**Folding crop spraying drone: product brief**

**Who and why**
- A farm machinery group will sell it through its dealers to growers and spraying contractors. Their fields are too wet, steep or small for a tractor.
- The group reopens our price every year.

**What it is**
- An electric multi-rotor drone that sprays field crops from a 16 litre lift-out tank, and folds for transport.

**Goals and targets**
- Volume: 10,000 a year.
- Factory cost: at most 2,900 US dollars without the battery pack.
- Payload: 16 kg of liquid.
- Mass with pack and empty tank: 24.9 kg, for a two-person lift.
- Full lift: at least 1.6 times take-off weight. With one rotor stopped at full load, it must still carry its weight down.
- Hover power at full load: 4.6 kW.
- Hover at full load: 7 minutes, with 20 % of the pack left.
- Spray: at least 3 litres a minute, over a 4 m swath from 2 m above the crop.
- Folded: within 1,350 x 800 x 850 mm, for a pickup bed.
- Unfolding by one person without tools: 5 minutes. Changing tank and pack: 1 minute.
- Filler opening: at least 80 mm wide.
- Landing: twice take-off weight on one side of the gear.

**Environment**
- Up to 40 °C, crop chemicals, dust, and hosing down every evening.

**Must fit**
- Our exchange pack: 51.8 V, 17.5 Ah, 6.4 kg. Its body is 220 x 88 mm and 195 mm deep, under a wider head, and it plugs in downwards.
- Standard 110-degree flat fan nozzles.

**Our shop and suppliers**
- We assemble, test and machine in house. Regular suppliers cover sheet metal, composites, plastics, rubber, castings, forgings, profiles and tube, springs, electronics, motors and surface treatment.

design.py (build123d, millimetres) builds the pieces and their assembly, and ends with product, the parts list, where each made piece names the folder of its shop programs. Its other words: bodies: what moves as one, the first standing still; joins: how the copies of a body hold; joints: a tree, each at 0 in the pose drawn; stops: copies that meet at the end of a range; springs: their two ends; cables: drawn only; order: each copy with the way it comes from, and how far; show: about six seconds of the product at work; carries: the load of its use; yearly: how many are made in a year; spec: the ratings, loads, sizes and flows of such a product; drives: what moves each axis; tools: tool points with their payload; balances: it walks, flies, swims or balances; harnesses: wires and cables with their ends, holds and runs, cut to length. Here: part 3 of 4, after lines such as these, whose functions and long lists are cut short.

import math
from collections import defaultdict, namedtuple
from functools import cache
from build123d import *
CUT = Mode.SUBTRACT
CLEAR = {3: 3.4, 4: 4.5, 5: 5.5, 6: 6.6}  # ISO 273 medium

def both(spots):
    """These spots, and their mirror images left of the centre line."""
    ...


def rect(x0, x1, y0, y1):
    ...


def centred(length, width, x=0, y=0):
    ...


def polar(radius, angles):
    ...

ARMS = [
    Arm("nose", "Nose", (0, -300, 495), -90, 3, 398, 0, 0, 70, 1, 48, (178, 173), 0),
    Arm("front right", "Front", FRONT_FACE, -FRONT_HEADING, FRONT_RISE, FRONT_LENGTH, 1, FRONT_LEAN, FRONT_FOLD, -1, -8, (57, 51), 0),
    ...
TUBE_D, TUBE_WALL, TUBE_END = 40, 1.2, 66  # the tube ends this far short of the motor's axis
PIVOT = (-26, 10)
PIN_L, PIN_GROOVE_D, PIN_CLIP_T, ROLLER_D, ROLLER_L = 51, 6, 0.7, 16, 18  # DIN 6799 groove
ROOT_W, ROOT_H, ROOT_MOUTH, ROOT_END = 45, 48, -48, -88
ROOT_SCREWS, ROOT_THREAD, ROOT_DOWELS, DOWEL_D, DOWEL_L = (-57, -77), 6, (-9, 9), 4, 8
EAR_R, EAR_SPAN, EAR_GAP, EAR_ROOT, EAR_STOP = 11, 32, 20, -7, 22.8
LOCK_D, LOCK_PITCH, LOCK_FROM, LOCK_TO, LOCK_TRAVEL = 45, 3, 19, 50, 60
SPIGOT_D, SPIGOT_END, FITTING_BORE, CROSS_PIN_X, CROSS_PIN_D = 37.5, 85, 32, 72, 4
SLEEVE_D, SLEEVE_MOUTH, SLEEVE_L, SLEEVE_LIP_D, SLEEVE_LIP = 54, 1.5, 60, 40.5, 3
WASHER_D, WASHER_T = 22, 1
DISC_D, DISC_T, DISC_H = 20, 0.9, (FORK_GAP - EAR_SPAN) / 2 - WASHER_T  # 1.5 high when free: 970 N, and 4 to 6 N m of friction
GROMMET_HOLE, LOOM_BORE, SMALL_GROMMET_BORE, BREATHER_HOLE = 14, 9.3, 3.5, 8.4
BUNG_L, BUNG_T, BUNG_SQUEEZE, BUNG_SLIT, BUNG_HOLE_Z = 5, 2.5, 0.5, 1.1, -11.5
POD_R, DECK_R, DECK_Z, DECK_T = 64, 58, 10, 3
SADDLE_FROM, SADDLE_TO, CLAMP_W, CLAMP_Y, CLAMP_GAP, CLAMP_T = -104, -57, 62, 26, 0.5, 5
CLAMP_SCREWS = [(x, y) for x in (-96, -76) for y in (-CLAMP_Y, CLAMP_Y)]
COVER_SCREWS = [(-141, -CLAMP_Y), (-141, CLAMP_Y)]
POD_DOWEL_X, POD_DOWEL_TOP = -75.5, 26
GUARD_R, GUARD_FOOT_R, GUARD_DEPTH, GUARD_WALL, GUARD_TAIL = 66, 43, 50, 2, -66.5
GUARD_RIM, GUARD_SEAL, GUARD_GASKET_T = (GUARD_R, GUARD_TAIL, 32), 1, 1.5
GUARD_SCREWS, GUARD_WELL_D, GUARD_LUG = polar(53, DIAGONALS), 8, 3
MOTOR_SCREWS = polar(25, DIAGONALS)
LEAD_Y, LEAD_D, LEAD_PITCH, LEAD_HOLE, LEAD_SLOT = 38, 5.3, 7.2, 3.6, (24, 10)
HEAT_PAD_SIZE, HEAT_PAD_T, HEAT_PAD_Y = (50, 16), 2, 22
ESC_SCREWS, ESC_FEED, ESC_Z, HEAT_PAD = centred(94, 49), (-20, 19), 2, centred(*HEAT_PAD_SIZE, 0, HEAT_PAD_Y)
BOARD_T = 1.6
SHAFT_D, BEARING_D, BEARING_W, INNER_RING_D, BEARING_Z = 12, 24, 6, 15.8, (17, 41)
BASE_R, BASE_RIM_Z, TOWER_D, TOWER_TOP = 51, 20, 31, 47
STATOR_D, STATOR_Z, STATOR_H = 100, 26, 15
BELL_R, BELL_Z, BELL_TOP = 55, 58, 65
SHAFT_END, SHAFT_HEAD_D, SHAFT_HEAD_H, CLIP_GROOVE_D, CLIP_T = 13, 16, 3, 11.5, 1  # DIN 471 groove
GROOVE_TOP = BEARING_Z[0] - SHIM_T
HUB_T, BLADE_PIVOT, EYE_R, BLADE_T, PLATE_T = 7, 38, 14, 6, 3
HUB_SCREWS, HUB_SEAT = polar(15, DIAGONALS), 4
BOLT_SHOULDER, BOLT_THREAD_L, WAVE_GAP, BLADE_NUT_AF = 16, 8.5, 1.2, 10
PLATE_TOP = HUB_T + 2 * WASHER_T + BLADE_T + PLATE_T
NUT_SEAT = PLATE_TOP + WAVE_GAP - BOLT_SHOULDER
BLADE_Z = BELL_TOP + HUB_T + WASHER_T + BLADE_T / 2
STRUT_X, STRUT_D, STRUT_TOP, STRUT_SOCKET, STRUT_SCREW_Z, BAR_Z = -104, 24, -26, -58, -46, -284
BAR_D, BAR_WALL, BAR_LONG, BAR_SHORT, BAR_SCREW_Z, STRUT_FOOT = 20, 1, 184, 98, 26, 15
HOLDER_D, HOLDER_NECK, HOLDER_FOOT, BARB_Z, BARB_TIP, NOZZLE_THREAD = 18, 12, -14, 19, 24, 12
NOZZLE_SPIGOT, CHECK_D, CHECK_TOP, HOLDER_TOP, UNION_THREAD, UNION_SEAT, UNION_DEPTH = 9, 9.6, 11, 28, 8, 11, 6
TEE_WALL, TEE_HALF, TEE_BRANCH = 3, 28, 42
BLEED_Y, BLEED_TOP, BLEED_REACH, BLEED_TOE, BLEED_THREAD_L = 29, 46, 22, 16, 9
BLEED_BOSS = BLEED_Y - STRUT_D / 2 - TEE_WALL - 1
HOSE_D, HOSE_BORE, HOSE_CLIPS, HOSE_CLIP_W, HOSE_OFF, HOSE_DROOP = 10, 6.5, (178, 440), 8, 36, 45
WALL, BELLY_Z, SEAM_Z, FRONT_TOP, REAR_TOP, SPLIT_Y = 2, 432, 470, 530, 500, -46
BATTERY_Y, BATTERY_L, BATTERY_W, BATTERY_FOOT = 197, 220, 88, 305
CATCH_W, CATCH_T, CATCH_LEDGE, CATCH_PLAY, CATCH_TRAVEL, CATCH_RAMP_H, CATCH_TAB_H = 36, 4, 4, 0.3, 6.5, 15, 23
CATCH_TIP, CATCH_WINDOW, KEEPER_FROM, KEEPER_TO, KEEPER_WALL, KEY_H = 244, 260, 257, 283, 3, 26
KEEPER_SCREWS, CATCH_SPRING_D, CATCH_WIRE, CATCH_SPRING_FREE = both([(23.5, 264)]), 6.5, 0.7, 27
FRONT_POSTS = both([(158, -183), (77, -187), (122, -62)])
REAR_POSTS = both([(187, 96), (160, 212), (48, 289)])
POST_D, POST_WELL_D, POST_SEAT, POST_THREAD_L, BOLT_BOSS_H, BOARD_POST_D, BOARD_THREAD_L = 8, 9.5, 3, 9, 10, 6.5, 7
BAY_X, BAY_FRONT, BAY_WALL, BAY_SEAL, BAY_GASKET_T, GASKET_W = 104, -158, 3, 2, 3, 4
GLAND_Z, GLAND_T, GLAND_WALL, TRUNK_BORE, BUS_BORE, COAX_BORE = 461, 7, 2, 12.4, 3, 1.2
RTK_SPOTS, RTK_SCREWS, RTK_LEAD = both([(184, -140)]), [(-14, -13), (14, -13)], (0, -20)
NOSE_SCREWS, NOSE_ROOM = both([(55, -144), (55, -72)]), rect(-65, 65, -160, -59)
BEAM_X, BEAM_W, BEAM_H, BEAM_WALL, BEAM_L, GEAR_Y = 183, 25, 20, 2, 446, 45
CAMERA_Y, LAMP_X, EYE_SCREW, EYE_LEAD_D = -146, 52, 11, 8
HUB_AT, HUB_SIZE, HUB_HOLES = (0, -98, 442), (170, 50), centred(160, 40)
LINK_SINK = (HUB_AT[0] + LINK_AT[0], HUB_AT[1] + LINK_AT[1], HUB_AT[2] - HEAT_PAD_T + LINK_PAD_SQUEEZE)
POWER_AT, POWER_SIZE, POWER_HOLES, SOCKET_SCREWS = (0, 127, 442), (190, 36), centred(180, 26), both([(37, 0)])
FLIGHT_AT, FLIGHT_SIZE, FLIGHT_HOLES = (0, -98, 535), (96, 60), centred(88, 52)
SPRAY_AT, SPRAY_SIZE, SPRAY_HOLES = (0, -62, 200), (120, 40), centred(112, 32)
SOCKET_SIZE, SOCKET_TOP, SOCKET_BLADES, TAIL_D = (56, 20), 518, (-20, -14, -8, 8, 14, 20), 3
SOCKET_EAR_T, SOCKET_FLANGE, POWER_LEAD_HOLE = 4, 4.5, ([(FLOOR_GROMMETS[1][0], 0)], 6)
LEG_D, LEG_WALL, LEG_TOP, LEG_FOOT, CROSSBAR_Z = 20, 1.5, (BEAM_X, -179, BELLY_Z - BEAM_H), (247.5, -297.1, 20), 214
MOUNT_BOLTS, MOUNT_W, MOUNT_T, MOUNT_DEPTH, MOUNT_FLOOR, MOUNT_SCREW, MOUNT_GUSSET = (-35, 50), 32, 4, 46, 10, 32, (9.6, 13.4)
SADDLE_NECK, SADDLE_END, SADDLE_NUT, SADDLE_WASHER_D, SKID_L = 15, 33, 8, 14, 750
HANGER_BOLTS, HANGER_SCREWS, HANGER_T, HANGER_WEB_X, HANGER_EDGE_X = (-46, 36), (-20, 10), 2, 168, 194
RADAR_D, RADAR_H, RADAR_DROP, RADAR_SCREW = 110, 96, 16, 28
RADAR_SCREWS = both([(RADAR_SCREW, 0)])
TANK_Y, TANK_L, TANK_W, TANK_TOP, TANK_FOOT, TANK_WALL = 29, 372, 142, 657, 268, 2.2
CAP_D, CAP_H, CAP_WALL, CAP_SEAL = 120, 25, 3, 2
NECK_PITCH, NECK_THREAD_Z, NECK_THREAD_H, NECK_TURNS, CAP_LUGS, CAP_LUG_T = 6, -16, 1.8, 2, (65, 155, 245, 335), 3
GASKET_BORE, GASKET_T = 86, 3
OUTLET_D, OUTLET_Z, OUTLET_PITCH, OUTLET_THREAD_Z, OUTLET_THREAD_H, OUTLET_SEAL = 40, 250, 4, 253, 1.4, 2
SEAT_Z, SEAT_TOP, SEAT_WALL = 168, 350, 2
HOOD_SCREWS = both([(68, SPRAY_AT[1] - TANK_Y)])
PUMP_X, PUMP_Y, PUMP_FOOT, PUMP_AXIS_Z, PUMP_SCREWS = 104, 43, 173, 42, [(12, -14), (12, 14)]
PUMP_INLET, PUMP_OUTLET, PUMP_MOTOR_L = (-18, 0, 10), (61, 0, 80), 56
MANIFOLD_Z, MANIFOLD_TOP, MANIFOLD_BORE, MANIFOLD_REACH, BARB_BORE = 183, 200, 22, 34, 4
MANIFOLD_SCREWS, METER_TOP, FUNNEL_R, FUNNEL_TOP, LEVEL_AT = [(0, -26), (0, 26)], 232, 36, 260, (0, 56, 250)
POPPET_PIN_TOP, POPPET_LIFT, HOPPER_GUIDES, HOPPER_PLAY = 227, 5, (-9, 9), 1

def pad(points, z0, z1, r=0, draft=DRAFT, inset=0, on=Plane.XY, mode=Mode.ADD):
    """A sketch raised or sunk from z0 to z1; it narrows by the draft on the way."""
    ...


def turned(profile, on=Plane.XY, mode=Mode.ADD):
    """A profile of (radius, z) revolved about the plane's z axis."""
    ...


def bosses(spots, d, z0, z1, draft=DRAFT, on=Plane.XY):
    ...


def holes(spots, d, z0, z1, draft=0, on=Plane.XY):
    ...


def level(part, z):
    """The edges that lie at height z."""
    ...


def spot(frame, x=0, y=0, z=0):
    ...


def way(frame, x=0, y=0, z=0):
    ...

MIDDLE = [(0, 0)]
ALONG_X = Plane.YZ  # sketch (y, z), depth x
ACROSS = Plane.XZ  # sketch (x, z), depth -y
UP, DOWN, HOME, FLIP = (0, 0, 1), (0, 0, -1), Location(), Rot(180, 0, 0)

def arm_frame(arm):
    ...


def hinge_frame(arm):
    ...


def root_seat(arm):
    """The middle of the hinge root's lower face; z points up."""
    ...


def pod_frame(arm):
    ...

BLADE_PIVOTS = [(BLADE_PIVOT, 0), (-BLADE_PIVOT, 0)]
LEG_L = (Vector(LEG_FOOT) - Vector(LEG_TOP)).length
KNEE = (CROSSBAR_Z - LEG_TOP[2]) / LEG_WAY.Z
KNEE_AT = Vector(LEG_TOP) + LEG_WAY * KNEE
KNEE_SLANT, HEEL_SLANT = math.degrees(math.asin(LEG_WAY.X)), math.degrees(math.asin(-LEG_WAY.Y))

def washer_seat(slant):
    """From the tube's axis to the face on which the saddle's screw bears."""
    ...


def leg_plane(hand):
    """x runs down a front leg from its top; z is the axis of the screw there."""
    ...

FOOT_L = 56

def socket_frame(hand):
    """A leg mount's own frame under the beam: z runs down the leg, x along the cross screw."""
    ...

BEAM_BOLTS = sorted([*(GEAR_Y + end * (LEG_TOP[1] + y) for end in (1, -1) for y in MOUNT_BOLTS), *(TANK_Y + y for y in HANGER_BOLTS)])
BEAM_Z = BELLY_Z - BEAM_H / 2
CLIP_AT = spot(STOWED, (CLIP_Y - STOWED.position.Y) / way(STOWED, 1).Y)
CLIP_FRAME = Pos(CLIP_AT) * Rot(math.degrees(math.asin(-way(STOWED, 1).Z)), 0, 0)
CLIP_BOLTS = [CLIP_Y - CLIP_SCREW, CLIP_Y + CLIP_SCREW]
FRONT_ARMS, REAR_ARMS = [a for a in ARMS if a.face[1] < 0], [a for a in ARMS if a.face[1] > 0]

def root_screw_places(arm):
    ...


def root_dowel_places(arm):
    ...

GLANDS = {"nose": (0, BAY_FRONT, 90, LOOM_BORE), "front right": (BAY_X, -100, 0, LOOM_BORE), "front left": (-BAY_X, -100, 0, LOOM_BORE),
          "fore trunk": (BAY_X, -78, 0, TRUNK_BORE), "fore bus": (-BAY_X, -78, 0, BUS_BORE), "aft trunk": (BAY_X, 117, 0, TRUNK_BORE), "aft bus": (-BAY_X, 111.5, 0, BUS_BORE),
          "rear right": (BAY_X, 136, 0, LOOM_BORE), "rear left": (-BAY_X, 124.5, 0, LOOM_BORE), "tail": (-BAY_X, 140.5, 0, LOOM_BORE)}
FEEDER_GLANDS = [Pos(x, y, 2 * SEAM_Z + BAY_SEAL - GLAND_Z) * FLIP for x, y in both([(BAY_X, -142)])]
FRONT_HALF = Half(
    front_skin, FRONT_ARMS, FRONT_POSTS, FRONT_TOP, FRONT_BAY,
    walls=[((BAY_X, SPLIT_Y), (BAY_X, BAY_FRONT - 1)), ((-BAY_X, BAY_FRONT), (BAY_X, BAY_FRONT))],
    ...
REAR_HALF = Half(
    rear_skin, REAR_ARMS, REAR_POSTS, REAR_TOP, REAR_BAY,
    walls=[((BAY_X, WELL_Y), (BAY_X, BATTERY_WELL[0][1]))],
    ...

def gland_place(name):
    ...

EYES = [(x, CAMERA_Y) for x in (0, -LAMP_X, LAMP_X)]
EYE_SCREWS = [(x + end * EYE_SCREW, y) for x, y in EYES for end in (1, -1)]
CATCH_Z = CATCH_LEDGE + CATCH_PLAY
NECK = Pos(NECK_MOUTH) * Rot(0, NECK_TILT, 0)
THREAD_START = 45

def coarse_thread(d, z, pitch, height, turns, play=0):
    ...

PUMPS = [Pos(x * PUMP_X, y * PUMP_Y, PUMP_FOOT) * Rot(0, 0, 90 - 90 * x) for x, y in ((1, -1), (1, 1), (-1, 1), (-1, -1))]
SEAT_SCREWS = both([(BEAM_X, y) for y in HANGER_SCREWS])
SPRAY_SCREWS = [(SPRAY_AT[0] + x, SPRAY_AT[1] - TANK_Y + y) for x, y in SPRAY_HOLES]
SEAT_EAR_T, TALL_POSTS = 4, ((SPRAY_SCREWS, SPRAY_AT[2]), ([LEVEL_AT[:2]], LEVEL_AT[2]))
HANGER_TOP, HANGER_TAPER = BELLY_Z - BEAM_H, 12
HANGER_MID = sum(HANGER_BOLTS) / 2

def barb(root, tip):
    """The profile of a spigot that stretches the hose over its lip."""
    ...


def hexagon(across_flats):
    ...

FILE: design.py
def make_stator():
    top = STATOR_Z + STATOR_H
    with BuildPart() as stator:
        turned([(TOWER_D / 2 + 0.02, STATOR_Z), (19, STATOR_Z), (19, STATOR_Z + 6), (32, STATOR_Z + 6), (32, STATOR_Z), (35, STATOR_Z), (35, STATOR_Z - 3), (46, STATOR_Z - 3), (47, STATOR_Z), (STATOR_D / 2, STATOR_Z),
                (STATOR_D / 2, top), (47, top), (46, top + 3), (35, top + 3), (35, top), (32, top), (32, top - 6), (19, top - 6), (19, top), (TOWER_D / 2 + 0.02, top)])
        with BuildSketch(Plane.XY.offset(STATOR_Z - 4)):
            with PolarLocations(46, 36, 5):
                Rectangle(10, 1.4)
        extrude(amount=STATOR_H + 8, mode=CUT)
        holes(polar(25.5, range(0, 360, 45)), 11, STATOR_Z, top)
    return stator.part


def make_heat_pad():
    with BuildPart() as piece:
        pad(HEAT_PAD, 0, HEAT_PAD_T, 3, 0, 0.5)
    return piece.part


def make_rod_aerial():
    with BuildPart() as aerial:
        turned([(0, -124), (4.5, -124, 3), (5.5, -14), (8, -12), (8, 0), (4, 0), (4, 9), (0, 9)])
    return aerial.part


def make_rtk_aerial():
    with BuildPart() as aerial:
        turned([(0, 0), (25, 0), (25, 12), (27.5, 14), (27.5, 24, 2), (22, 30, 3), (13, 88, 4), (0, 88)])
        holes(RTK_SCREWS, 3, 0, 8)
        for angle in range(0, 360, 45):  # flutes
            holes(MIDDLE, 6, 0, 50, on=Plane(Rot(0, 0, angle + 22.5) * Pos(23.2, 0, 36) * Rot(0, -8, 0)))
    return aerial.part


def make_nozzle():
    with BuildPart() as nozzle:
        turned([(0.6, -19), (4, -19), (5, -14), (11, -14), (12, -12), (12, 0), (6, 0), (6, NOZZLE_SPIGOT), (3.5, NOZZLE_SPIGOT), (3.5, -12), (0.6, -16)])
        for end in (1, -1):
            pad(centred(4, 7, 0, end * 13.5), -12, -1, 1, 0)
    return nozzle.part


def make_check_valve():
    """Anti-drip cartridge behind a nozzle: a sprung ball, which stays shut under the tank's head."""
    foot = HOLDER_FOOT + NOZZLE_SPIGOT
    with BuildPart() as valve:
        turned([(2, foot), (5.6, foot), (5.6, foot + 1.5), (CHECK_D / 2, foot + 1.5), (CHECK_D / 2, CHECK_TOP), (2, CHECK_TOP)])
    return valve.part


def union_nut(hose_d, tip, on):
    """The nut that clamps a hose on its spigot."""
    r = hose_d / 2 + 2
    turned([(0, tip - 9), (r, tip - 9), (r, tip - 1), (r - 1, tip), (0, tip)], on)


def make_hose_union():
    with BuildPart() as union:
        bosses(MIDDLE, UNION_THREAD, UNION_SEAT - UNION_DEPTH, BARB_TIP, 0, ALONG_X)
        pad(hexagon(11), UNION_SEAT, UNION_SEAT + 3, draft=0, on=ALONG_X)
        union_nut(8, BARB_TIP, ALONG_X)
        holes(MIDDLE, 3.4, 0, BARB_TIP, on=ALONG_X)
    return union.part


BLEED_BARBS = [Pos(0, 0, BARB_Z - 5) * Rot(0, 0, angle) for angle in (-BLEED_TOE, 180 + BLEED_TOE)]


def make_bleed_tee():
    """Hose tee with a hand bleed valve; its screw boss points to -y."""
    ports = [Plane(p * ALONG_X.location) for p in BLEED_BARBS]
    with BuildPart() as piece:
        turned([(0, -28), (12, -28, 2), (12, -13, 2), (7.5, -10), (7.5, 33), (4.2, 35), (0, 35)])
        turned(barb(35, BLEED_TOP))
        union_nut(HOSE_D, BLEED_TOP, Plane.XY)
        bosses([(0, BAR_SCREW_Z)], 10, 0, BLEED_BOSS, 0, ACROSS)
        for port in ports:
            bosses(MIDDLE, 9, 0, BLEED_REACH - 8, 0, port)
            union_nut(8, BLEED_REACH, port)
        for port in ports:
            holes(MIDDLE, 3.4, 0, BLEED_REACH, on=port)
        holes(MIDDLE, BARB_BORE, 0, BLEED_TOP)
        holes([(0, BAR_SCREW_Z)], 4, BLEED_BOSS - BLEED_THREAD_L, BLEED_BOSS, on=ACROSS)
    return piece.part


PUMP_AXIS = ALONG_X.shift_origin((0, 0, PUMP_AXIS_Z))


def make_pump():
    inlet = ALONG_X.shift_origin((0, 0, PUMP_INLET[2]))
    with BuildPart() as pump:
        pad(rect(-23, 23, 0, 66), 0, 68, 6, 0, on=ALONG_X)
        chamfer(pump.faces().sort_by(Axis.X)[-1].edges(), 3)
        turned([(0, -PUMP_MOTOR_L), (21, -PUMP_MOTOR_L, 3), (21, 0), (0, 0)], PUMP_AXIS)
        turned(barb(0, -PUMP_INLET[0]), -inlet)
        turned(barb(60, PUMP_OUTLET[2]), Plane(Pos(*PUMP_OUTLET[:2], 0)))
        union_nut(HOSE_D, PUMP_OUTLET[2], Plane(Pos(*PUMP_OUTLET[:2], 0)))
        turned([(0, -52), (3.03, -52), (3.03, -46), (13, -46), (13, -8), (3.03, -8), (3.03, 6), (12, 6), (12, 22), (0, 22)], PUMP_AXIS, CUT)
        holes(MIDDLE, 1.5, -PUMP_MOTOR_L, -50, on=PUMP_AXIS)
        holes(MIDDLE, BARB_BORE + 0.5, PUMP_INLET[0], PUMP_OUTLET[0] + 3, on=inlet)
        holes([PUMP_OUTLET[:2]], BARB_BORE, PUMP_INLET[2], PUMP_OUTLET[2])
        holes(PUMP_SCREWS, 4, 0, 9)
    return pump.part


def make_pump_rotor():
    with BuildPart() as rotor:
        turned([(0, -51), (3, -51), (3, -45.9), (12, -45.9), (12, -8.1), (3, -8.1), (3, 20), (0, 20)], PUMP_AXIS)
        bosses([(0, 1.5)], 18, 10, 18, 0, PUMP_AXIS)
    return rotor.part


def make_flow_meter():
    """Its spigot seals in the manifold; a funnel leads the tank's valve into its top, where a pin lifts the poppet."""
    r = MANIFOLD_BORE / 2
    with BuildPart() as meter:
        pad(centred(40, 40), MANIFOLD_TOP, METER_TOP, 8, 0)
        pad(centred(10, 62), MANIFOLD_TOP, MANIFOLD_TOP + 3, 4, 0)
        bosses(MANIFOLD_SCREWS, 8, MANIFOLD_Z, MANIFOLD_TOP, 0)
        bosses(MIDDLE, MANIFOLD_BORE - 0.3, MANIFOLD_TOP - 11, MANIFOLD_TOP, 0)
        turned([(r, METER_TOP - 2), (r + 3, METER_TOP - 2), (FUNNEL_R + 2.5, FUNNEL_TOP), (FUNNEL_R, FUNNEL_TOP)])
        turned(rect(9.4, 12, MANIFOLD_TOP - 7.4, MANIFOLD_TOP - 4.6), mode=CUT)
        turned([(0, MANIFOLD_Z), (5, MANIFOLD_Z), (5, METER_TOP - 16), (r, METER_TOP - 16), (r, METER_TOP - 2), (FUNNEL_R, FUNNEL_TOP), (0, FUNNEL_TOP)], mode=CUT)
        pad(centred(12, 1.6), METER_TOP - 24, METER_TOP - 16, draft=0)
        bosses(MIDDLE, 3, METER_TOP - 24, POPPET_PIN_TOP, 0)
        holes(MANIFOLD_SCREWS, 7.5, METER_TOP, FUNNEL_TOP)  # for the driver, and to drain the funnel
        holes(MANIFOLD_SCREWS, CLEAR[3], MANIFOLD_Z, METER_TOP)
    return meter.part


def make_outlet_valve():
    """Its cap screws onto the tank's outlet; the strainer stands inside."""
    r, cap, seat = MANIFOLD_BORE / 2 - 0.15, OUTLET_D / 2 + 0.3, OUTLET_Z - OUTLET_SEAL
    groove = coarse_thread(OUTLET_D, OUTLET_THREAD_Z, OUTLET_PITCH, OUTLET_THREAD_H, 1, 0.3)
    with BuildPart() as valve:
        turned([(5, METER_TOP - 14), (r - 1, METER_TOP - 14), (r, METER_TOP - 13), (r, METER_TOP - 9.4), (9.4, METER_TOP - 9.4), (9.4, METER_TOP - 6.6), (r, METER_TOP - 6.6), (r, seat - 5),
                (cap + 1, seat - 2.5), (cap + 3.5, seat + 1), (cap + 3.5, OUTLET_Z + 13), (cap, OUTLET_Z + 13), (cap, seat), (11, seat), (11, OUTLET_Z + 40), (9, OUTLET_Z + 42), (9, METER_TOP + 4), (5, METER_TOP + 4)])
        for turn in range(4):
            add(Pos(0, 0, (turn - 0.25) * OUTLET_PITCH) * Rot(0, 0, THREAD_START - 90) * groove, mode=CUT)
        holes([(0, OUTLET_Z + z) for z in (3, 13, 23, 33)], 6, -12, 12, on=ALONG_X)
    return valve.part


def make_outlet_poppet():
    """Shut by the valve's own spring, its stem ends 4 inside the nose."""
    face = METER_TOP + 4 + POPPET_LIFT
    with BuildPart() as poppet:
        turned([(0, POPPET_PIN_TOP), (1.8, POPPET_PIN_TOP), (1.8, face), (6.2, face), (6.2, face + 2), (0, face + 3)])
        for size in ((9.7, 1), (1, 9.7)):
            pad(centred(*size), POPPET_PIN_TOP + 2, face, draft=0)
    return poppet.part


def make_o_ring():
    with BuildPart() as seal:
        Torus(10, 1)
    return seal.part


def make_vent_valve():
    """Its umbrella lies under the cap's roof, over the air holes: suction lifts it, and liquid presses it shut."""
    with BuildPart() as vent:
        turned([(0, -3), (2, -3), (4, 0), (3, 0), (3, CAP_WALL), (11, CAP_WALL), (10, CAP_WALL + 1.5), (0, CAP_WALL + 2.5)])
    return vent.part


def make_level_sensor():
    with BuildPart() as sensor:
        pad(rect(-6, 34, -7, 7), 0, 2, 3, 0)
        pad(rect(8, 34, -7, 7), 2, 14, 3, 0)
        holes(MIDDLE, CLEAR[3], 0, 2)
    return sensor.part


def make_battery():
    head, socket_y = REAR_TOP + 62, POWER_AT[1] - BATTERY_Y
    with BuildPart() as battery:
        pad(rect(-120, 120, socket_y - 18, BATTERY_W / 2 + 8), REAR_TOP, head, 12, 2)
        chamfer(level(battery, head), 5)
        pad(centred(BATTERY_L, BATTERY_W), BATTERY_FOOT, REAR_TOP, 8, 0)
        chamfer(level(battery, BATTERY_FOOT), 4)
        pad([(-70, head), (-56, head), (-50, head + 20), (50, head + 20), (56, head), (70, head), (60, head + 30), (-60, head + 30)], 0, 22, draft=0, on=ACROSS)
        pad(centred(*SOCKET_SIZE, 0, socket_y), REAR_TOP, SOCKET_TOP, 3, 0, -1.2, mode=CUT)
        bosses([(90, 20)], 14, head, head + 1.5, 0)  # power button
        pad(rect(-CATCH_W / 2 - 2, CATCH_W / 2 + 2, CATCH_TIP - BATTERY_Y - 1, BATTERY_W), REAR_TOP + CATCH_LEDGE, REAR_TOP + CATCH_RAMP_H + 2, draft=0, mode=CUT)  # pocket for the catch
    return battery.part


SOCKET_SHOULDER = REAR_TOP - WALL - BAY_SEAL - POWER_AT[2] - BOARD_T

def make_battery_socket():
    height = SOCKET_TOP - POWER_AT[2] - BOARD_T
    with BuildPart() as socket:
        pad(centred(*SOCKET_SIZE), 0, height, 3, 0)
        chamfer(level(socket, height), 1.5)
        pad(centred(*SOCKET_SIZE), SOCKET_SHOULDER - 3, SOCKET_SHOULDER, 3, 0, -SOCKET_FLANGE)
        pad(centred(2 * SOCKET_SCREWS[0][0] + 8, 10), 0, SOCKET_EAR_T, 3, 0)
        holes(SOCKET_SCREWS, CLEAR[3], 0, SOCKET_EAR_T)
        for x in SOCKET_BLADES:
            pad(centred(1.6, 12, x, 0), height, height - 14, draft=0, mode=CUT)
    return socket.part


def make_radar():
    r = RADAR_D / 2
    with BuildPart() as radar:
        turned([(1, -RADAR_H), (r - 3, -RADAR_H, 16), (r - 1, -24), (r, -24), (r, 0, 4), (0, 0), (0, -12), (5.03, -12), (5.03, -26), (r - 4, -26), (r - 6, 3 - RADAR_H, 13), (1, 3 - RADAR_H)])
        pad(centred(2 * RADAR_SCREW + 20, LEG_D + 6), 0, RADAR_DROP - 3, 3)
        holes([(0, RADAR_DROP)], LEG_D, -r, r, on=ALONG_X)
        holes(RADAR_SCREWS, 4, RADAR_DROP, -12)
    return radar.part


def make_radar_aerial():
    with BuildPart() as aerial:
        turned([(0, -32), (12, -32), (12, -26.1), (5, -26.1), (5, -13), (0, -13)])
        pad(centred(80, 10), -32, 14 - RADAR_H, 2, 0)
    return aerial.part


def make_eye(lens):
    """Camera or lamp, looking forward from under the nose."""
    with BuildPart() as eye:
        pad(centred(34, 30), 0, -30, 5, 3)
        bosses([(0, -16)], lens + 5, 10, 20, 0, ACROSS)
        holes([(0, -16)], lens, 20, 19, on=ACROSS)
        holes(both([(EYE_SCREW, 0)]), 3, 0, -8)
    return eye.part


# ---------------------------------------------------------------- where each copy goes, and in what order

PLACES, BODIES = defaultdict(list), defaultdict(list, frame=[])
JOINS, JOINTS, DRIVES, STOPS, ORDER = [], [], [], [], []


def copy(piece, place, body="frame"):
    PLACES[piece].append(place)
    BODIES[body].append(name := f"{piece}-{len(PLACES[piece])}")
    return name


def bring(steps, names, source=None, travel=40, **more):
    steps.append({"put": names, **({"from": tuple(source), "travel": travel} if source is not None else {}), **more})


def fit(steps, piece, place, source=None, travel=40, body="frame", **joins):
    bring(steps, [name := copy(piece, place, body)], source, travel)
    JOINS.extend([name, other, how] for how, other in joins.items())
    return name


def fasten(steps, piece, places, body="frame", travel=45, **joins):
    """Screws, nuts and washers: each comes in along its own axis."""
    names, ways = [copy(piece, p, body) for p in places], defaultdict(list)
    for name, place in zip(names, places):
        ways[tuple(round(v, 6) for v in way(place, z=1))].append(name)
        JOINS.extend([name, other, how] for how, other in joins.items())
    for source, together in ways.items():
        bring(steps, together, source, travel)
    return names


def group(steps, name, inner, source, travel, **more):
    steps.append({"group": name, "steps": inner})
    bring(steps, ["@" + name], source, travel, **more)


def above(frame, spots, z):
    return [frame * Pos(x, y, z) for x, y in spots]


def below(frame, spots, z):
    return [p * FLIP for p in above(frame, spots, z)]


def bolt(steps, middles, grip, body="frame", screw="Screw M4x35"):
    fasten(steps, screw, [m * Pos(0, 0, grip / 2) for m in middles], body)
    fasten(steps, "Locknut M4", [m * Pos(0, 0, -grip / 2) * FLIP for m in middles], body, 12)


def joint(name, kind, on, moves, frame, axis=UP, **more):
    JOINTS.append({"name": name, "type": kind, "on": on, "moves": moves, "at": tuple(frame.position), "axis": tuple(way(frame, *axis)), **more})


def signed(angle):
    return (angle + 180) % 360 - 180


UNLOCKED = LOCK_TRAVEL / LOCK_PITCH * 360


def spread(arm, k):
    """How far a parked blade swings to stand straight."""
    return signed(arm.hub + 180 * k - arm.blades[k])


def far_stop(arm, k):
    """Past straight, a blade goes on until its trailing edge meets the hub or its leading edge the plate."""
    turn = spread(arm, k)
    return turn + math.copysign(146 if turn * arm.hand > 0 else 118, turn)


def bar_frame(arm):
    """The long end points in on the front arms and out on the rear ones, which staggers the eight nozzles."""
    return pod_frame(arm) * Pos(STRUT_X, 0, BAR_Z) * Rot(0, 0, 180 * (arm.kind == "Front"))


def bleed_frame(arm):
    return pod_frame(arm) * Pos(STRUT_X, -arm.side * BLEED_Y, BAR_Z) * Rot(0, 0, 180 * (arm.side > 0))


def holder_frames(arm):
    return [bar_frame(arm) * Pos(BAR_LONG, 0, 0) * Rot(0, 0, 180), bar_frame(arm) * Pos(-BAR_SHORT, 0, 0)]


def esc_frame(arm):
    return pod_frame(arm) * Pos(0, 0, ESC_Z) * FLIP


def stowing(arm):
    """Before an arm folds, its sleeve is undone; on a side arm the blades are turned to trail."""
    sleeve = {} if arm.slid else {f"{arm.name} sleeve": UNLOCKED}
    trail = {"Front": 175, "Rear": 125}.get(arm.kind)
    return sleeve | ({f"{arm.name} rotor": arm.hand * signed(arm.heading - arm.side * trail - arm.blades[0])} if trail else {})


def hose_clip_frame(arm, x):
    return arm_frame(arm) * Pos(x, 0, 0) * Rot(arm.side * (90 + HOSE_DROOP), 0, 0)


def build_motor(arm):
    steps, bell, pod, body, rotor = [], [], pod_frame(arm), f"{arm.name} arm", f"{arm.name} rotor"
    up, spin = way(pod, z=1), pod * Rot(0, 0, arm.hub - arm.heading)
    base, inner = fit(steps, "Stator base", pod, body=body), []
    for z, source in zip(BEARING_Z, (-up, up)):
        rings = [copy("Bearing outer ring", pod * Pos(0, 0, z), body), copy("Bearing inner ring", pod * Pos(0, 0, z), rotor)]
        bring(steps, rings, source, 25)
        JOINS.append([rings[0], base, "press"])
        inner.append(rings[1])
    stator = fit(steps, "Stator", pod, up, body=body, glue=base)
    cup = fit(bell, "Motor bell", spin, body=rotor)
    shaft = fit(bell, "Motor shaft", spin, up, 60, rotor, press=cup)
    magnets = fit(bell, "Magnet ring", spin, -up, 45, rotor, glue=cup)
    group(steps, f"{arm.name} bell", bell, up, 60)
    JOINS.extend([name, shaft, "glue"] for name in inner)  # retaining compound keeps the rings from creeping on the journal
    fit(steps, "Shim", spin * Pos(0, 0, GROOVE_TOP), -up, 15, rotor)
    fit(steps, "Circlip", spin * Pos(0, 0, GROOVE_TOP - CLIP_T - 0.05), -up, 15, rotor, snap=shaft)
    joint(rotor, "hinge", body, rotor, pod * Pos(0, 0, STATOR_Z), (0, 0, arm.hand))
    DRIVES.append({"joint": rotor, "by": [stator, magnets], "rated": 3.5, "peak": 6, "speed": 3250 * 6})  # 0.127 N m per ampere, at 28 and 47 A
    return steps


def build_arm(arm):
    steps, body, hinge, pod = [], f"{arm.name} arm", hinge_frame(arm), pod_frame(arm)
    out, up, pin = way(hinge, 1), way(pod, z=1), hinge * Pos(*PIVOT, 0)
    pipe = fit(steps, f"{arm.kind} arm tube", hinge, body=body)
    fitting = fit(steps, "Arm fitting", hinge, -out, 50, body, glue=pipe)
    fit(steps, "Spring pin", hinge * Pos(CROSS_PIN_X, 0, 0), way(hinge, z=1), 50, body, press=fitting)
    sleeve = copy("Lock sleeve", hinge * Pos(arm.slid, 0, 0), f"{arm.name} sleeve")
    bring(steps, [sleeve], out, arm.length)
    for x in HOSE_CLIPS * abs(arm.side):
        fit(steps, "Hose clip", hose_clip_frame(arm, x), out, arm.length - x, body, press=pipe)
    ears = [pin * side * Pos(0, 0, EAR_SPAN / 2) for side in (HOME, FLIP)]
    fasten(steps, "Disc spring", ears, body, 15)
    washers = fasten(steps, "Friction washer", [ear * Pos(0, 0, DISC_H) for ear in ears], body, 15)
    fit(steps, "Loom roller", pin, -out, 30, body)
    root = fit(steps, "Hinge root", hinge, -out, 70)
    pin_head = pin * (FLIP if arm.side < 0 else HOME) * Pos(0, 0, ROOT_H / 2)
    pivot, = fasten(steps, "Hinge pin", [pin_head], travel=60)
    fit(steps, "E-clip", pin_head * Pos(0, 0, -ROOT_H - PIN_CLIP_T - 0.02), -out, 15, snap=pivot)
    fit(steps, "Root bung", hinge, -out, 15, press=root)  # the loom is drawn through the open arm before its two bungs go in
    fit(steps, "Tube bung", pod * Pos(-TUBE_END, 0, 0), out, 15, body, press=pipe)
    head = []
    mount = fit(head, "Motor mount", pod, body=body)
    fit(head, "Dowel", pod * Pos(POD_DOWEL_X, 0, POD_DOWEL_TOP - DOWEL_L / 2), up, 20, body, press=mount)
    fit(head, "Motor grommet", pod * Pos(0, LEAD_Y, DECK_Z - DECK_T), -up, 20, body, press=mount)
    group(head, f"{arm.name} motor", build_motor(arm), up, 40)
    fasten(head, "Screw M4x10", below(pod, MOTOR_SCREWS, DECK_Z - DECK_T), body)
    fit(head, "Heat pad", pod * Pos(0, 0, ESC_Z), -up, 20, body, glue=mount)  # it is tacky, and the board squeezes it
    fit(head, "Speed controller", esc_frame(arm), -up, 20, body)
    fasten(head, "Screw M3x8", below(pod, ESC_SCREWS, ESC_Z - BOARD_T), body)
    fit(head, "Guard gasket", pod * Pos(0, 0, -GUARD_GASKET_T), -up, 40, body, glue=mount)
    group(steps, f"{arm.name} pod", head, up, 50)
    cap = fit(steps, "Strut cap" if arm.side else "Clamp cap", pod, -up, 40, body, clamp=pipe)
    JOINS.append([mount, pipe, "clamp"])
    fasten(steps, "Screw M4x12", below(pod, CLAMP_SCREWS, -CLAMP_T), body)
    fit(steps, "Tip cover", pod, up, 45, body)
    fasten(steps, "Tapping screw 2.9x13", below(pod, COVER_SCREWS, -CLAMP_T), body)
    after = stowing(arm)
    if arm.kind == "Front":  # the rear arm folds first, underneath, and the tail's blades are turned aft
        under = next(a for a in ARMS if a.kind == "Rear" and a.side == -arm.side)
        after |= stowing(under) | {f"{under.name} fold": under.fold, "tail rotor": ARMS[3].blades[0] - ARMS[3].heading}
    # A locked arm is held by its sleeve, an unlocked one by the sprung friction washers
    joint(f"{arm.name} fold", "hinge", "frame", body, pin, range=[0, arm.fold], after=after, holds_by=[washers[0] if arm.slid else sleeve, root])
    if arm.slid:  # it slides freely on the tube, and is screwed for the last ten turns
        joint(f"{arm.name} sleeve", "turn-slide", body, f"{arm.name} sleeve", hinge * Pos(arm.slid + SLEEVE_L - 1, 0, 0), (1, 0, 0), range=[-arm.slid, 0], holds_by="hand")
    else:  # ten turns take it off its thread, and it slides the rest of the way
        joint(f"{arm.name} sleeve", "screw", body, f"{arm.name} sleeve", hinge * Pos(LOCK_TO, 0, 0), (1, 0, 0), pitch=LOCK_PITCH, range=[0, UNLOCKED], comes_out=True)
    STOPS.append({"joint": f"{arm.name} fold", "at": 0, "between": [fitting, root]})
    return steps


def build_propeller(arm):
    steps, rotor = [], f"{arm.name} rotor"
    hub = pod_frame(arm) * Rot(0, 0, arm.hub - arm.heading) * Pos(0, 0, BELL_TOP)
    up = way(hub, z=1)
    fit(carrier := [], "Blade hub", hub, body=rotor)
    fasten(carrier, "Locknut M6", below(hub, BLADE_PIVOTS, NUT_SEAT), rotor, 12)
    group(steps, f"{arm.name} hub", carrier, up, 40)
    fasten(steps, "Screw M4x10", above(hub, HUB_SCREWS, HUB_SEAT), rotor)
    washers = fasten(steps, "Friction washer", above(hub, BLADE_PIVOTS, HUB_T), rotor)
    blades = []
    for k, (x, y) in enumerate(BLADE_PIVOTS):
        name, place = f"{arm.name} blade {k + 1}", hub * Pos(x, y, BLADE_Z - BELL_TOP) * Rot(0, 0, arm.blades[k] - arm.hub)
        blades.append(copy("Anticlockwise blade" if arm.hand > 0 else "Clockwise blade", place, name))
        # It is parked beside the other blade; with that one swung away it goes a little further back
        joint(name, "hinge", rotor, name, place, range=sorted([0, far_stop(arm, k)]), holds_by=[washers[k], blades[k]])
    for name in blades[::1 if spread(arm, 0) * arm.hand > 0 else -1]:
        bring(steps, [name], up, 50)
    fasten(steps, "Friction washer", above(hub, BLADE_PIVOTS, HUB_T + WASHER_T + BLADE_T), rotor)
    fit(steps, "Blade plate", hub * Pos(0, 0, PLATE_TOP - PLATE_T), up, body=rotor)
    fasten(steps, "Wave washer", above(hub, BLADE_PIVOTS, PLATE_TOP), rotor)
    fasten(steps, "Blade bolt", above(hub, BLADE_PIVOTS, PLATE_TOP + WAVE_GAP), rotor)
    return steps


def fit_spray_bar(arm):
    steps, body, bar, bleed, pod = [], f"{arm.name} arm", bar_frame(arm), bleed_frame(arm), pod_frame(arm)
    up = way(bar, z=1)
    centre = fit(steps, "Bar tee", bar, body=body)
    pipe = fit(steps, "Spray bar", bar, way(bar, 1), 130, body, glue=centre)
    fit(steps, "Strut", bar * Rot(0, -90, 0), up, 40, body)
    fit(steps, "Bleed tee", bleed, way(bleed, y=1), 30, body)
    fasten(steps, "Screw M4x40", [bleed * Pos(0, -BLEED_Y - STRUT_D / 2 - TEE_WALL - 1, BAR_SCREW_Z) * ACROSS.location], body)  # a cross pin: drawn snug, and held by its locking patch
    for place in holder_frames(arm):
        fit(steps, "Nozzle holder", place, way(place, -1), 30, body, glue=pipe)
        fit(steps, "Hose union", place * Pos(0, 0, BARB_Z), way(place, 1), 20, body)
        fit(steps, "Check valve", place, -up, 30, body)
        fit(steps, "Nozzle", place * Pos(0, 0, HOLDER_FOOT), -up, 20, body)
    group(ORDER, f"{arm.name} spray bar", steps, -up, 50)
    bolt(ORDER, [pod * Pos(STRUT_X, 0, STRUT_SCREW_Z) * ACROSS.location], STRUT_D + 6.8, body, "Screw M4x40")


GEAR_ENDS = [Pos(0, GEAR_Y, 0), Pos(0, GEAR_Y, 0) * Rot(0, 0, 180)]
RADAR = Pos(0, GEAR_Y - KNEE_AT.Y, CROSSBAR_Z - RADAR_DROP)
SEAT = Pos(0, TANK_Y, 0)
TANK_LIFT = 340
CATCH_SPRING = Pos(0, CATCH_WINDOW, REAR_TOP + CATCH_Z) * Rot(-90, 0, 0)
GLAND_NAMES = {LOOM_BORE: "Loom gland", TRUNK_BORE: "Trunk gland", BUS_BORE: "Bus gland", COAX_BORE: "Feeder gland"}
FITTED_GLANDS = {}


def tee_frame(at, run, branch):
    """z runs along the branch, x as nearly along the tube that it meets as may be."""
    run, branch = Vector(run), Vector(branch).normalized()
    return Plane(at, run - branch * run.dot(branch), branch).location


def plugged(name, place, plug, places):
    """A tube with saddles glued into its ends."""
    steps = []
    pipe = fit(steps, name, place)
    for at in places:
        fit(steps, plug, at, way(at, z=-1), 30, glue=pipe)
    return steps


def saddle_screws(steps, places, slant, washer):
    for at in places:
        fit(steps, washer, at, way(at, z=-1), 15)
    fasten(steps, "Screw M5x45", [at * Pos(0, 0, -washer_seat(slant)) * FLIP for at in places], travel=55)


def build_gear():
    gear, sides = [], []
    top = {hand: Vector(hand * LEG_TOP[0], *LEG_TOP[1:]) for hand in (1, -1)}
    down = {hand: leg_plane(hand).x_dir for hand in (1, -1)}
    knees = [[end * tee_frame(top[hand] + down[hand] * KNEE, -down[hand], (-hand, 0, 0)) for hand in (1, -1)] for end in GEAR_ENDS]
    for side in (1, -1):
        steps, skid = [], tee_frame((side * LEG_FOOT[0], GEAR_Y, LEG_FOOT[2]), (0, 1, 0), (-down[side].X, 0, -down[side].Z))
        pipe = fit(steps, "Skid", skid)
        for end, hand in zip(GEAR_ENDS, (side, -side)):
            which, heel = "Right hand" if hand > 0 else "Left hand", end * tee_frame(top[hand] + down[hand] * LEG_L, (0, 1, 0), -down[hand])
            leg, rise = end * Pos(top[hand]) * leg_plane(hand).location, way(heel, z=1)
            inner = plugged(f"{which} leg", leg, "Leg saddle", [heel])
            mount = fit(inner, f"{which} leg mount", end * Pos(top[hand]) * socket_frame(hand), rise, 50)
            bolt(inner, [leg * Pos(MOUNT_SCREW, 0, 0)], LEG_D + 7.9)
            group(steps, mount.lower().replace(" mount", ""), inner, rise, 30)
            saddle_screws(steps, [heel], HEEL_SLANT, "Heel washer")
        for end in (1, -1):
            fit(steps, "Skid foot", skid * Pos(end * (SKID_L / 2 - FOOT_L), 0, 0) * Rot(0, end * 90, 0), (0, end, 0), 70, press=pipe)
        sides.append(steps)
    gear += sides[0]
    for end, name, places in zip(GEAR_ENDS, ("Front crossbar", "Rear crossbar"), knees):
        group(gear, name.lower(), plugged(name, end * Pos(0, KNEE_AT.Y, CROSSBAR_Z), "Crossbar saddle", places), (-1, 0, 0), 30)
    group(gear, "left skid", sides[1], (-1, 0, 0), 30)
    saddle_screws(gear, knees[0] + knees[1], KNEE_SLANT, "Knee washer")
    return gear


def build_seat():
    steps = []
    fit(steps, "Tank seat", SEAT)
    for k, place in enumerate(SEAT * p for p in PUMPS):
        name = f"pump {k + 1}"
        parts = [copy("Pump", place), copy("Pump rotor", place, name)]
        bring(steps, parts, path=[tuple(way(place, -1) * 38), (0, 0, 200)])
        fasten(steps, "Screw M4x12", below(place, PUMP_SCREWS, SEAT_Z - PUMP_FOOT))
        joint(name, "hinge", "frame", name, place * Pos(0, 0, PUMP_AXIS_Z), (1, 0, 0))
        DRIVES.append({"joint": name, "by": parts, "rated": 0.06, "peak": 0.15, "speed": 3000 * 6})
    fit(steps, "Manifold", SEAT * Pos(0, 0, MANIFOLD_Z) * Rot(0, 0, 45), UP, 190)
    meter = []
    fit(meter, "Flow meter", SEAT)
    fit(meter, "O-ring", SEAT * Pos(0, 0, MANIFOLD_TOP - 6), DOWN, 20)
    group(steps, "flow meter", meter, UP, 190)
    fasten(steps, "Tapping screw 2.9x32", above(SEAT, MANIFOLD_SCREWS, MANIFOLD_TOP + 3))
    fit(steps, "Spray board", Pos(SPRAY_AT), UP, 160)
    fit(steps, "Level sensor", SEAT * Pos(LEVEL_AT), UP, 110)
    fasten(steps, "Tapping screw 2.9x9.5", above(SEAT, SPRAY_SCREWS, SPRAY_AT[2] + BOARD_T) + above(SEAT, [LEVEL_AT[:2]], LEVEL_AT[2] + 2))
    for turn in (0, 180):
        fit(steps, "Seat hanger", SEAT * Pos(0, HANGER_MID, 0) * Rot(0, 0, turn), UP, 20)
    bolt(steps, below(SEAT, SEAT_SCREWS, SEAT_TOP + (HANGER_T - SEAT_EAR_T) / 2), HANGER_T + SEAT_EAR_T, screw="Screw M4x12")
    return steps


def build_tank():
    steps, lid, outlet, neck = [], [], [], SEAT * NECK
    fit(steps, "Tank", SEAT, body="tank")
    bring(outlet, valve := [copy("Outlet valve", SEAT, "outlet"), copy("Outlet poppet", SEAT, "poppet")])
    fit(outlet, "Outlet seal", SEAT * Pos(0, 0, OUTLET_Z - OUTLET_SEAL), UP, 50, "outlet")
    fit(outlet, "O-ring", SEAT * Pos(0, 0, METER_TOP - 8), DOWN, 15, "outlet")
    group(steps, "outlet", outlet, None, 0, path=[(0, 0, -4 * OUTLET_PITCH), (0, 0, -40)], lead=OUTLET_PITCH, at=tuple(SEAT.position))
    cap = fit(lid, "Tank cap", neck, body="cap")
    fit(lid, "Cap gasket", neck * Pos(0, 0, CAP_SEAL - GASKET_T), way(neck, z=-1), 30, "cap", press=cap)
    fit(lid, "Vent valve", neck * Pos(0, 0, CAP_SEAL + CAP_WALL) * FLIP, way(neck, z=-1), 30, "cap", snap=cap)
    group(steps, "cap", lid, way(neck, z=1), 4 * NECK_PITCH, lead=NECK_PITCH, at=tuple(neck.position))
    joint("tank lift", "slide", "frame", "tank", SEAT * Pos(0, 0, REAR_TOP), range=[0, TANK_LIFT], loose=True)
    joint("cap", "screw", "tank", "cap", neck, pitch=NECK_PITCH, range=[0, 4 * 360], comes_out=True)
    joint("outlet", "screw", "tank", "outlet", SEAT * Pos(0, 0, OUTLET_Z), DOWN, pitch=OUTLET_PITCH, range=[0, 4 * 360], comes_out=True, after={"tank lift": TANK_LIFT})
    joint("poppet", "slide", "outlet", "poppet", SEAT * Pos(0, 0, METER_TOP), range=[-POPPET_LIFT, 0], after={"tank lift": TANK_LIFT}, holds_by=valve)
    return steps


def fit_covers():
    roof = []
    shell = fit(roof, "Front shell", HOME)
    for at in RTK_SPOTS:
        fit(roof, "RTK aerial", Pos(*at, FRONT_TOP), UP)
        fasten(roof, "Screw M3x8", below(Pos(*at, 0), RTK_SCREWS, FRONT_TOP - WALL), travel=60)
    fit(roof, "Flight controller", Pos(FLIGHT_AT), UP)
    fasten(roof, "Tapping screw 2.9x9.5", above(Pos(FLIGHT_AT), FLIGHT_HOLES, BOARD_T))
    for place in FEEDER_GLANDS:
        fit(roof, GLAND_NAMES[COAX_BORE], place, DOWN, 20, press=shell)
    fit(roof, "Nose gasket", Pos(0, 0, FRONT_TOP), UP, glue=shell)
    fit(roof, "Nose cover", HOME, UP)
    fasten(roof, "Tapping screw 2.9x13", below(HOME, NOSE_SCREWS, FRONT_TOP - WALL), travel=70)
    group(ORDER, "roof", roof, UP, 70)
    deck, top = [], Pos(0, 0, REAR_TOP)
    fit(deck, "Rear shell", HOME)
    catch = fit(deck, "Battery catch", top, UP, body="catch")
    fit(deck, "Catch spring", CATCH_SPRING, UP)
    keeper = fit(deck, "Catch keeper", top, UP)
    fasten(deck, "Tapping screw 2.9x13", below(top, KEEPER_SCREWS, -WALL))
    group(ORDER, "deck", deck, UP, 100)
    joint("battery catch", "slide", "frame", "catch", CATCH_SPRING, range=[0, CATCH_TRAVEL])
    STOPS.extend({"joint": "battery catch", "at": at, "between": [catch, keeper]} for at in (0, CATCH_TRAVEL))
    fasten(ORDER, "Screw M4x10", above(HOME, FRONT_POSTS + REAR_POSTS, SEAM_Z + POST_SEAT), travel=70)


def build_aircraft():
    trays = [fit(ORDER, "Rear tray", HOME), fit(ORDER, "Front tray", HOME, (0, -1, 0), 20)][::-1]
    bolts = both([(BEAM_X, y) for y in BEAM_BOLTS])
    for name, half in zip(trays, (FRONT_HALF, REAR_HALF)):
        fasten(ORDER, "Dowel", [place for arm in half.arms for place in root_dowel_places(arm)], travel=20, press=name)
        fit(ORDER, "Floor grommet", Pos(*half.grommet, BELLY_Z), DOWN, 15, snap=name)
        fit(ORDER, "Breather", Pos(*half.breather, BELLY_Z), DOWN, 15, snap=name)
    fit(ORDER, "Camera", Pos(*EYES[0], BELLY_Z), DOWN)
    for at in EYES[1:]:
        fit(ORDER, "Lamp", Pos(*at, BELLY_Z), DOWN)
    fasten(ORDER, "Screw M3x8", above(HOME, EYE_SCREWS, BELLY_Z + WALL))
    fit(ORDER, "Heat pad", Pos(LINK_SINK) * Pos(0, -HEAT_PAD_Y, 0), UP, glue=trays[0])  # it is tacky, and the board squeezes it
    fit(ORDER, "Hub board", Pos(HUB_AT), UP)
    power = []
    blades = fit(power, "Battery socket", Pos(POWER_AT) * Pos(0, 0, BOARD_T), UP, 20, solder=fit(power, "Power board", Pos(POWER_AT)))
    fit(power, "Socket gasket", Pos(POWER_AT) * Pos(0, 0, BOARD_T + SOCKET_SHOULDER), UP, 30, glue=blades)
    group(ORDER, "power module", power, UP, 40)
    fasten(ORDER, "Screw M3x8", above(Pos(HUB_AT), HUB_HOLES, BOARD_T) + above(Pos(POWER_AT), POWER_HOLES, BOARD_T))
    fasten(ORDER, "Screw M3x12", above(Pos(POWER_AT), SOCKET_SCREWS, BOARD_T + SOCKET_EAR_T))
    for arm in ARMS:
        group(ORDER, f"{arm.name} arm", build_arm(arm), None, 0, path=[tuple(way(root_seat(arm), z=1) * (DOWEL_L / 2 + 1)), (0, 0, 120)])
        fasten(ORDER, "Screw M6x16", root_screw_places(arm), travel=16)
    for name, (_, y, _, bore) in GLANDS.items():
        FITTED_GLANDS[name] = fit(ORDER, GLAND_NAMES[bore], gland_place(name), UP, 25, press=trays[y > SPLIT_Y])
    for name, gasket in zip(trays, ("Front bay gasket", "Rear bay gasket")):
        fit(ORDER, gasket, Pos(0, 0, SEAM_Z), UP, 70, glue=name)
    for side in (1, -1):
        fit(ORDER, "Side beam", Pos(side * BEAM_X, 0, BEAM_Z), DOWN)
        clip = Pos((side - 1) * CLIP_AT.X, 0, 0) * CLIP_FRAME
        fit(ORDER, "Right arm clip" if side > 0 else "Left arm clip", clip, DOWN, 60)
        bolt(ORDER, [Pos(side * (BEAM_X + 2), y, BEAM_Z) * Rot(0, side * 90, 0) for y in CLIP_BOLTS], BEAM_W + 4)
    group(ORDER, "landing gear", build_gear(), DOWN, 40)
    mounts = [p for p in bolts if p[1] - TANK_Y not in HANGER_BOLTS]
    fasten(ORDER, "Washer M5", below(HOME, mounts, HANGER_TOP - MOUNT_T))
    fasten(ORDER, "Screw M5x35", below(HOME, mounts, HANGER_TOP - MOUNT_T - WASHER_T))
    group(ORDER, "tank seat", build_seat(), DOWN, 420)
    fasten(ORDER, "Screw M5x35", below(HOME, [p for p in bolts if p not in mounts], HANGER_TOP - HANGER_T))
    bring(ORDER, [copy("Splash hood", SEAT)], path=[(0, 0, 100), (0, 80, 0), (0, 0, 280)])
    fasten(ORDER, "Tapping screw 2.9x9.5", below(SEAT, HOOD_SCREWS, SEAT_Z))
    radar = [copy("Radar", RADAR), copy("Radar aerial", RADAR, "radar aerial")]
    bring(ORDER, radar, DOWN)
    for at in below(RADAR, RADAR_SCREWS, RADAR_DROP):
        fit(ORDER, "Crossbar washer", at, UP, 15)
    fasten(ORDER, "Screw M4x35", above(RADAR, RADAR_SCREWS, RADAR_DROP + washer_seat(0)))
    joint("radar", "hinge", "frame", "radar aerial", RADAR * Pos(0, 0, -20))
    DRIVES.append({"joint": "radar", "by": radar, "rated": 0.02, "peak": 0.05, "speed": 900 * 6})
    for arm in ARMS:
        pod, body, guard = pod_frame(arm), f"{arm.name} arm", []
        bowl = fit(guard, "Motor guard", pod, body=body)
        if arm.kind == "Front":
            fit(guard, "Rod aerial", pod * Pos(0, 0, -GUARD_DEPTH), way(pod, z=-1), 20, body)
            fasten(guard, "Thin nut M8", above(pod, MIDDLE, GUARD_WALL - GUARD_DEPTH), body, 55)
        else:
            fit(guard, "Breather", pod * Pos(0, 0, -GUARD_DEPTH), way(pod, z=-1), 20, body, snap=bowl)
        group(ORDER, f"{arm.name} guard", guard, way(pod, z=-1), 60)
        fasten(ORDER, "Screw M3x10", below(pod, GUARD_SCREWS, -GUARD_LUG), body)
        if arm.side:
            fit_spray_bar(arm)
    fit_covers()
    group(ORDER, "tank", build_tank(), UP, TANK_LIFT)
    bring(ORDER, [copy("Battery", Pos(0, BATTERY_Y, 0), "battery")], UP, 420, aside={"Battery catch-1": (0, CATCH_TRAVEL, 0)})
    joint("battery lift", "slide", "frame", "battery", Pos(0, BATTERY_Y, REAR_TOP), range=[0, 220], comes_out=True, after={"battery catch": CATCH_TRAVEL}, holds_by=["Battery catch-1", "Battery-1"])
    STOPS.append({"joint": "battery lift", "at": 0, "between": ["Battery-1", "Rear shell-1"]})
    for arm in ARMS:
        ORDER.extend(build_propeller(arm))


build_aircraft()

# ---------------------------------------------------------------- wiring and hoses
# VBAT, 51.8 V: 104 A in hover and about 141 A in a climb at the estimated 45.5 kg; the loads below still take 90 and 120 A, for the brief's 40.9 kg. One arm may take 45 A for seconds; the flight controller holds the sum under 150 A.
#   Battery (its own switch and fuse stop everything) > blade socket > power board > rear, tail speed controllers (XT60, 50 A fuse each),
#   radar (1 A fuse), and by the trunk to the hub board > front, nose speed controllers (XT60, 50 A fuse each), spray board (2 A fuse) > four pumps (0.4 A each).
# +5 V, 0.8 A: hub board > flight controller, camera, lamps; a second rail > radio link; spray board > flow meter, level sensor.
# Each speed controller drives its stator by three leads, 28 A at rated torque. The camera's video goes to the radio link.
# The flight bus joins flight controller, hub board and speed controllers; the payload bus joins hub board, spray board, radar and battery.

HOVER_AMPS, CLIMB_AMPS, PHASE_AMPS = 15, 20, 28
HARNESSES = []


def lead(name, frame, at, out, by="lead", **more):
    return {"on": name, "by": by, "at": tuple(spot(frame, *at)), "out": tuple(way(frame, *out)), **more}


def socket(name, ref, **more):
    return {"board": name, "ref": ref, **more}


def grip(name, frame, along=(1, 0, 0), **more):
    return {"by": name, "at": tuple(frame.position), "along": tuple(way(frame, *along)), **more}


def link(name, after, a, b, via, holds=None, cover=None, **load):
    """A harness with two ends; via lists free lengths, points and holds in turn."""
    run = ["a", *(step if isinstance(step, (str, int)) else list(step) for step in via)]
    HARNESSES.append({"name": name, "after": after, "ends": {"a": a, "b": b}, "holds": holds or {}, "runs": [{"via": [*run, "b"], **({"cover": cover} if cover else {})}], **load})


def wires(size, *nets, a="a", b="b"):
    return [[net, f"{a}.{pin}", f"{b}.{pin}", f"{size} {colour}", amps] for pin, (net, colour, amps) in enumerate(nets, 1)]


def hose(d, bore):
    return [{"kind": f"PU hose {d}x{bore} red", "d": d, "from": "a", "to": "b"}]


def coax(a="a", b="b"):
    return [{"kind": "coax 1.13", "d": 1.13, "from": a, "to": b}]


def supply(amps, plus="VBAT"):
    return ("GND", "black", amps), (plus, "red", amps)


def gland(name):
    """It is shut round the laid cable, and pressed into its notch."""
    return grip(FITTED_GLANDS[name], gland_place(name), after=FITTED_GLANDS[name])


CAN = ("CANH", "white", 0.05), ("CANL", "blue", 0.05)
AUX = ("AUXH", "yellow", 0.05), ("AUXL", "green", 0.05)
# Each loom in the body: from its root to its gland, and from there to its power and bus sockets
TAILS = {"nose": ([67], [109], 50), "front right": ([83], [105], 50), "front left": ([83], [105], 50), "rear right": ([61], [100], 70),
         "rear left": ([61], [96, [-88, 124, 467], [-82, 121, 486], [-68, 122, 491]], 70), "tail": ([95, [-132, 165, 468]], [96, [-88, 139, 467], [-82, 135, 486], [-68, 135, 491]], 70)}
BY_LENGTH = {"keyed": "each lead reaches only its own socket, and is numbered"}

def wire_arm(number, arm):
    hinge, pod, esc, front = hinge_frame(arm), pod_frame(arm), f"Speed controller-{number}", arm in FRONT_ARMS
    hub, port = "Hub board-1" if front else "Power board-1", 3 + (FRONT_ARMS if front else REAR_ARMS).index(arm)
    in_body, in_pod, root, tip = f"@{arm.name} arm", f"@{arm.name} pod", f"Root bung-{number}", f"Tube bung-{number}"
    ends = {"power": socket(hub, f"J{port}", after=in_body, **BY_LENGTH), "bus": socket(hub, f"J{10 + port}", after=in_body, **BY_LENGTH),
            "feed": socket(esc, "J1", after=in_pod), "can": socket(esc, "J2", after=in_pod)}
    holds = {"gland": gland(arm.name), "seal": grip(root, hinge * Pos(ROOT_END + BUNG_T / 2, 0, 0), after=root), "tip": grip(tip, pod * Pos(BUNG_T / 2 - TUBE_END, 0, BUNG_HOLE_Z), after=tip)}
    last, (to_gland, to_power, to_bus) = "well" if arm.kind == "Tail" else "seal", TAILS[arm.name]
    runs = [["gland", *to_power, "power"], {"via": ["gland", to_bus, "bus"], "cover": "twisted"}, {"via": [last, *to_gland, "gland"], "cover": "braid"},
            {"via": ["seal", arm.length + 60, list(spot(hinge, PIVOT[0], -5)), list(spot(hinge, CROSS_PIN_X, -9)), "tip"], "cover": "braid"},
            ["tip", 71, list(spot(pod, -38, -10, -38)), "feed"], {"via": ["tip", 41, "can"], "cover": "twisted"}]
    if arm.kind == "Tail":  # round the battery's well
        holds["well"] = grip("tape", Pos(-BATTERY_L / 2 - 8, BATTERY_Y + 12, 465), (0, 1, 0), on="Rear tray-1", after=in_body)
        runs.append({"via": ["seal", 180, [-40, 256, 467], [-112, 254, 467], "well"], "cover": "braid"})
    if arm.kind == "Front":
        ends |= {"radio": socket(hub, f"J{20 + port}", exit=[0, -1, 0], after=in_body),
                 "aerial": lead(f"Rod aerial-{port - 3}", pod, (0, 0, 9 - GUARD_DEPTH), UP, "U.FL", row=tuple(way(pod, 1)), exit=tuple(way(pod, y=1)))}
        runs += [["gland", 145 if arm.side > 0 else 60, "radio"], ["tip", 125, list(spot(pod, -20, 28, -32)), "aerial"]]
    HARNESSES.append({"name": f"{arm.name} arm loom", "after": f"E-clip-{number}", "ends": ends, "holds": holds, "runs": runs, "cables": coax("radio", "aerial") * (arm.kind == "Front"),
                      "wires": wires("AWG12 silicone", *supply(CLIMB_AMPS, f"ARM{port}>VBAT"), a="power", b="feed") + wires("AWG26 silicone", *CAN, a="bus", b="can")})
    link(f"{arm.name} motor leads", esc, lead(f"Stator-{number}", pod, (0, LEAD_Y, STATOR_Z - 3), DOWN, pitch=LEAD_PITCH, row=tuple(way(pod, 1))), socket(esc, "J3", out=tuple(way(pod, z=1))), [22],
         wires=wires("AWG10 silicone", *((phase, "black", PHASE_AMPS) for phase in "UVW")))


def plumb_arm(number, arm):
    pump, pod, bleed, side = SEAT * PUMPS[number - 1], pod_frame(arm), bleed_frame(arm), math.copysign(1, arm.face[0])
    name, tee_name, after = f"Pump-{number}", f"Bleed tee-{number}", f"@{arm.name} spray bar"
    barb = SEAT * Pos(0, 0, MANIFOLD_Z) * Rot(0, 0, 90 * number - 135)
    link(f"{arm.name} suction hose", "Manifold-1", lead("Manifold-1", barb, (MANIFOLD_REACH, 0, 0), (1, 0, 0), "fitting"), lead(name, pump, PUMP_INLET, (-1, 0, 0), "fitting"), [67], cables=hose(HOSE_D, HOSE_BORE))
    clips = {f"clip {k}": grip(f"Hose clip-{2 * number - 2 + k}", hose_clip_frame(arm, x) * Pos(0, 0, HOSE_OFF)) for k, x in enumerate(HOSE_CLIPS, 1)}
    length, rise = (548, [(184, -44, 340), (208, -110, 402), (226, -170, 436), (270, -197, 464)]) if arm.kind == "Front" else (420, [(186, 112, 350), (222, 178, 408), (270, 214, 428)])
    loop = [spot(pod, x, -arm.side * y, z) for x, y, z in ((-130, 38, -16), (-72, 50, -40), (-46, 44, -100), (-64, 30, -160))]
    link(f"{arm.name} hose", after, lead(name, pump, PUMP_OUTLET, UP, "fitting"), lead(tee_name, bleed, (0, 0, BLEED_TOP), UP, "fitting"),
         [length, *((side * x, y, z) for x, y, z in rise), "clip 1", HOSE_CLIPS[1] - HOSE_CLIPS[0] + 2, "clip 2", 380, *loop], clips, cables=hose(HOSE_D, HOSE_BORE))
    for k, holder in enumerate(holder_frames(arm), 1):
        port = min((bleed * p for p in BLEED_BARBS), key=lambda p: (spot(p, BLEED_REACH) - holder.position).length)
        link(f"{arm.name} nozzle hose {k}", after, lead(tee_name, port, (BLEED_REACH, 0, 0), (1, 0, 0), "fitting"), lead(f"Hose union-{2 * number - 2 + k}", holder, (BARB_TIP, 0, BARB_Z), (1, 0, 0), "fitting"),
             [149, spot(holder, 70, 0, BARB_Z + 15)] if k == 1 else [60], cables=hose(8, 5))
    k, ahead = number - 1, arm.kind == "Front"
    link(f"pump {number} lead", "Seat hanger-2", lead(name, pump, (10 - PUMP_MOTOR_L, 0, PUMP_AXIS_Z + 21), UP), socket("Spray board-1", f"J{number + 1}", **BY_LENGTH),
         [90, (side * 46, -44, 246)] if ahead else [165, (side * 48, 10, 250)], cover="sleeve",
         wires=wires("AWG24 silicone", ("VBAT", "red", 0.4), ("GND", "black", 0.4), (f"PWM{k}", "yellow", 0.01), (f"TACH{k}", "green", 0.01)))
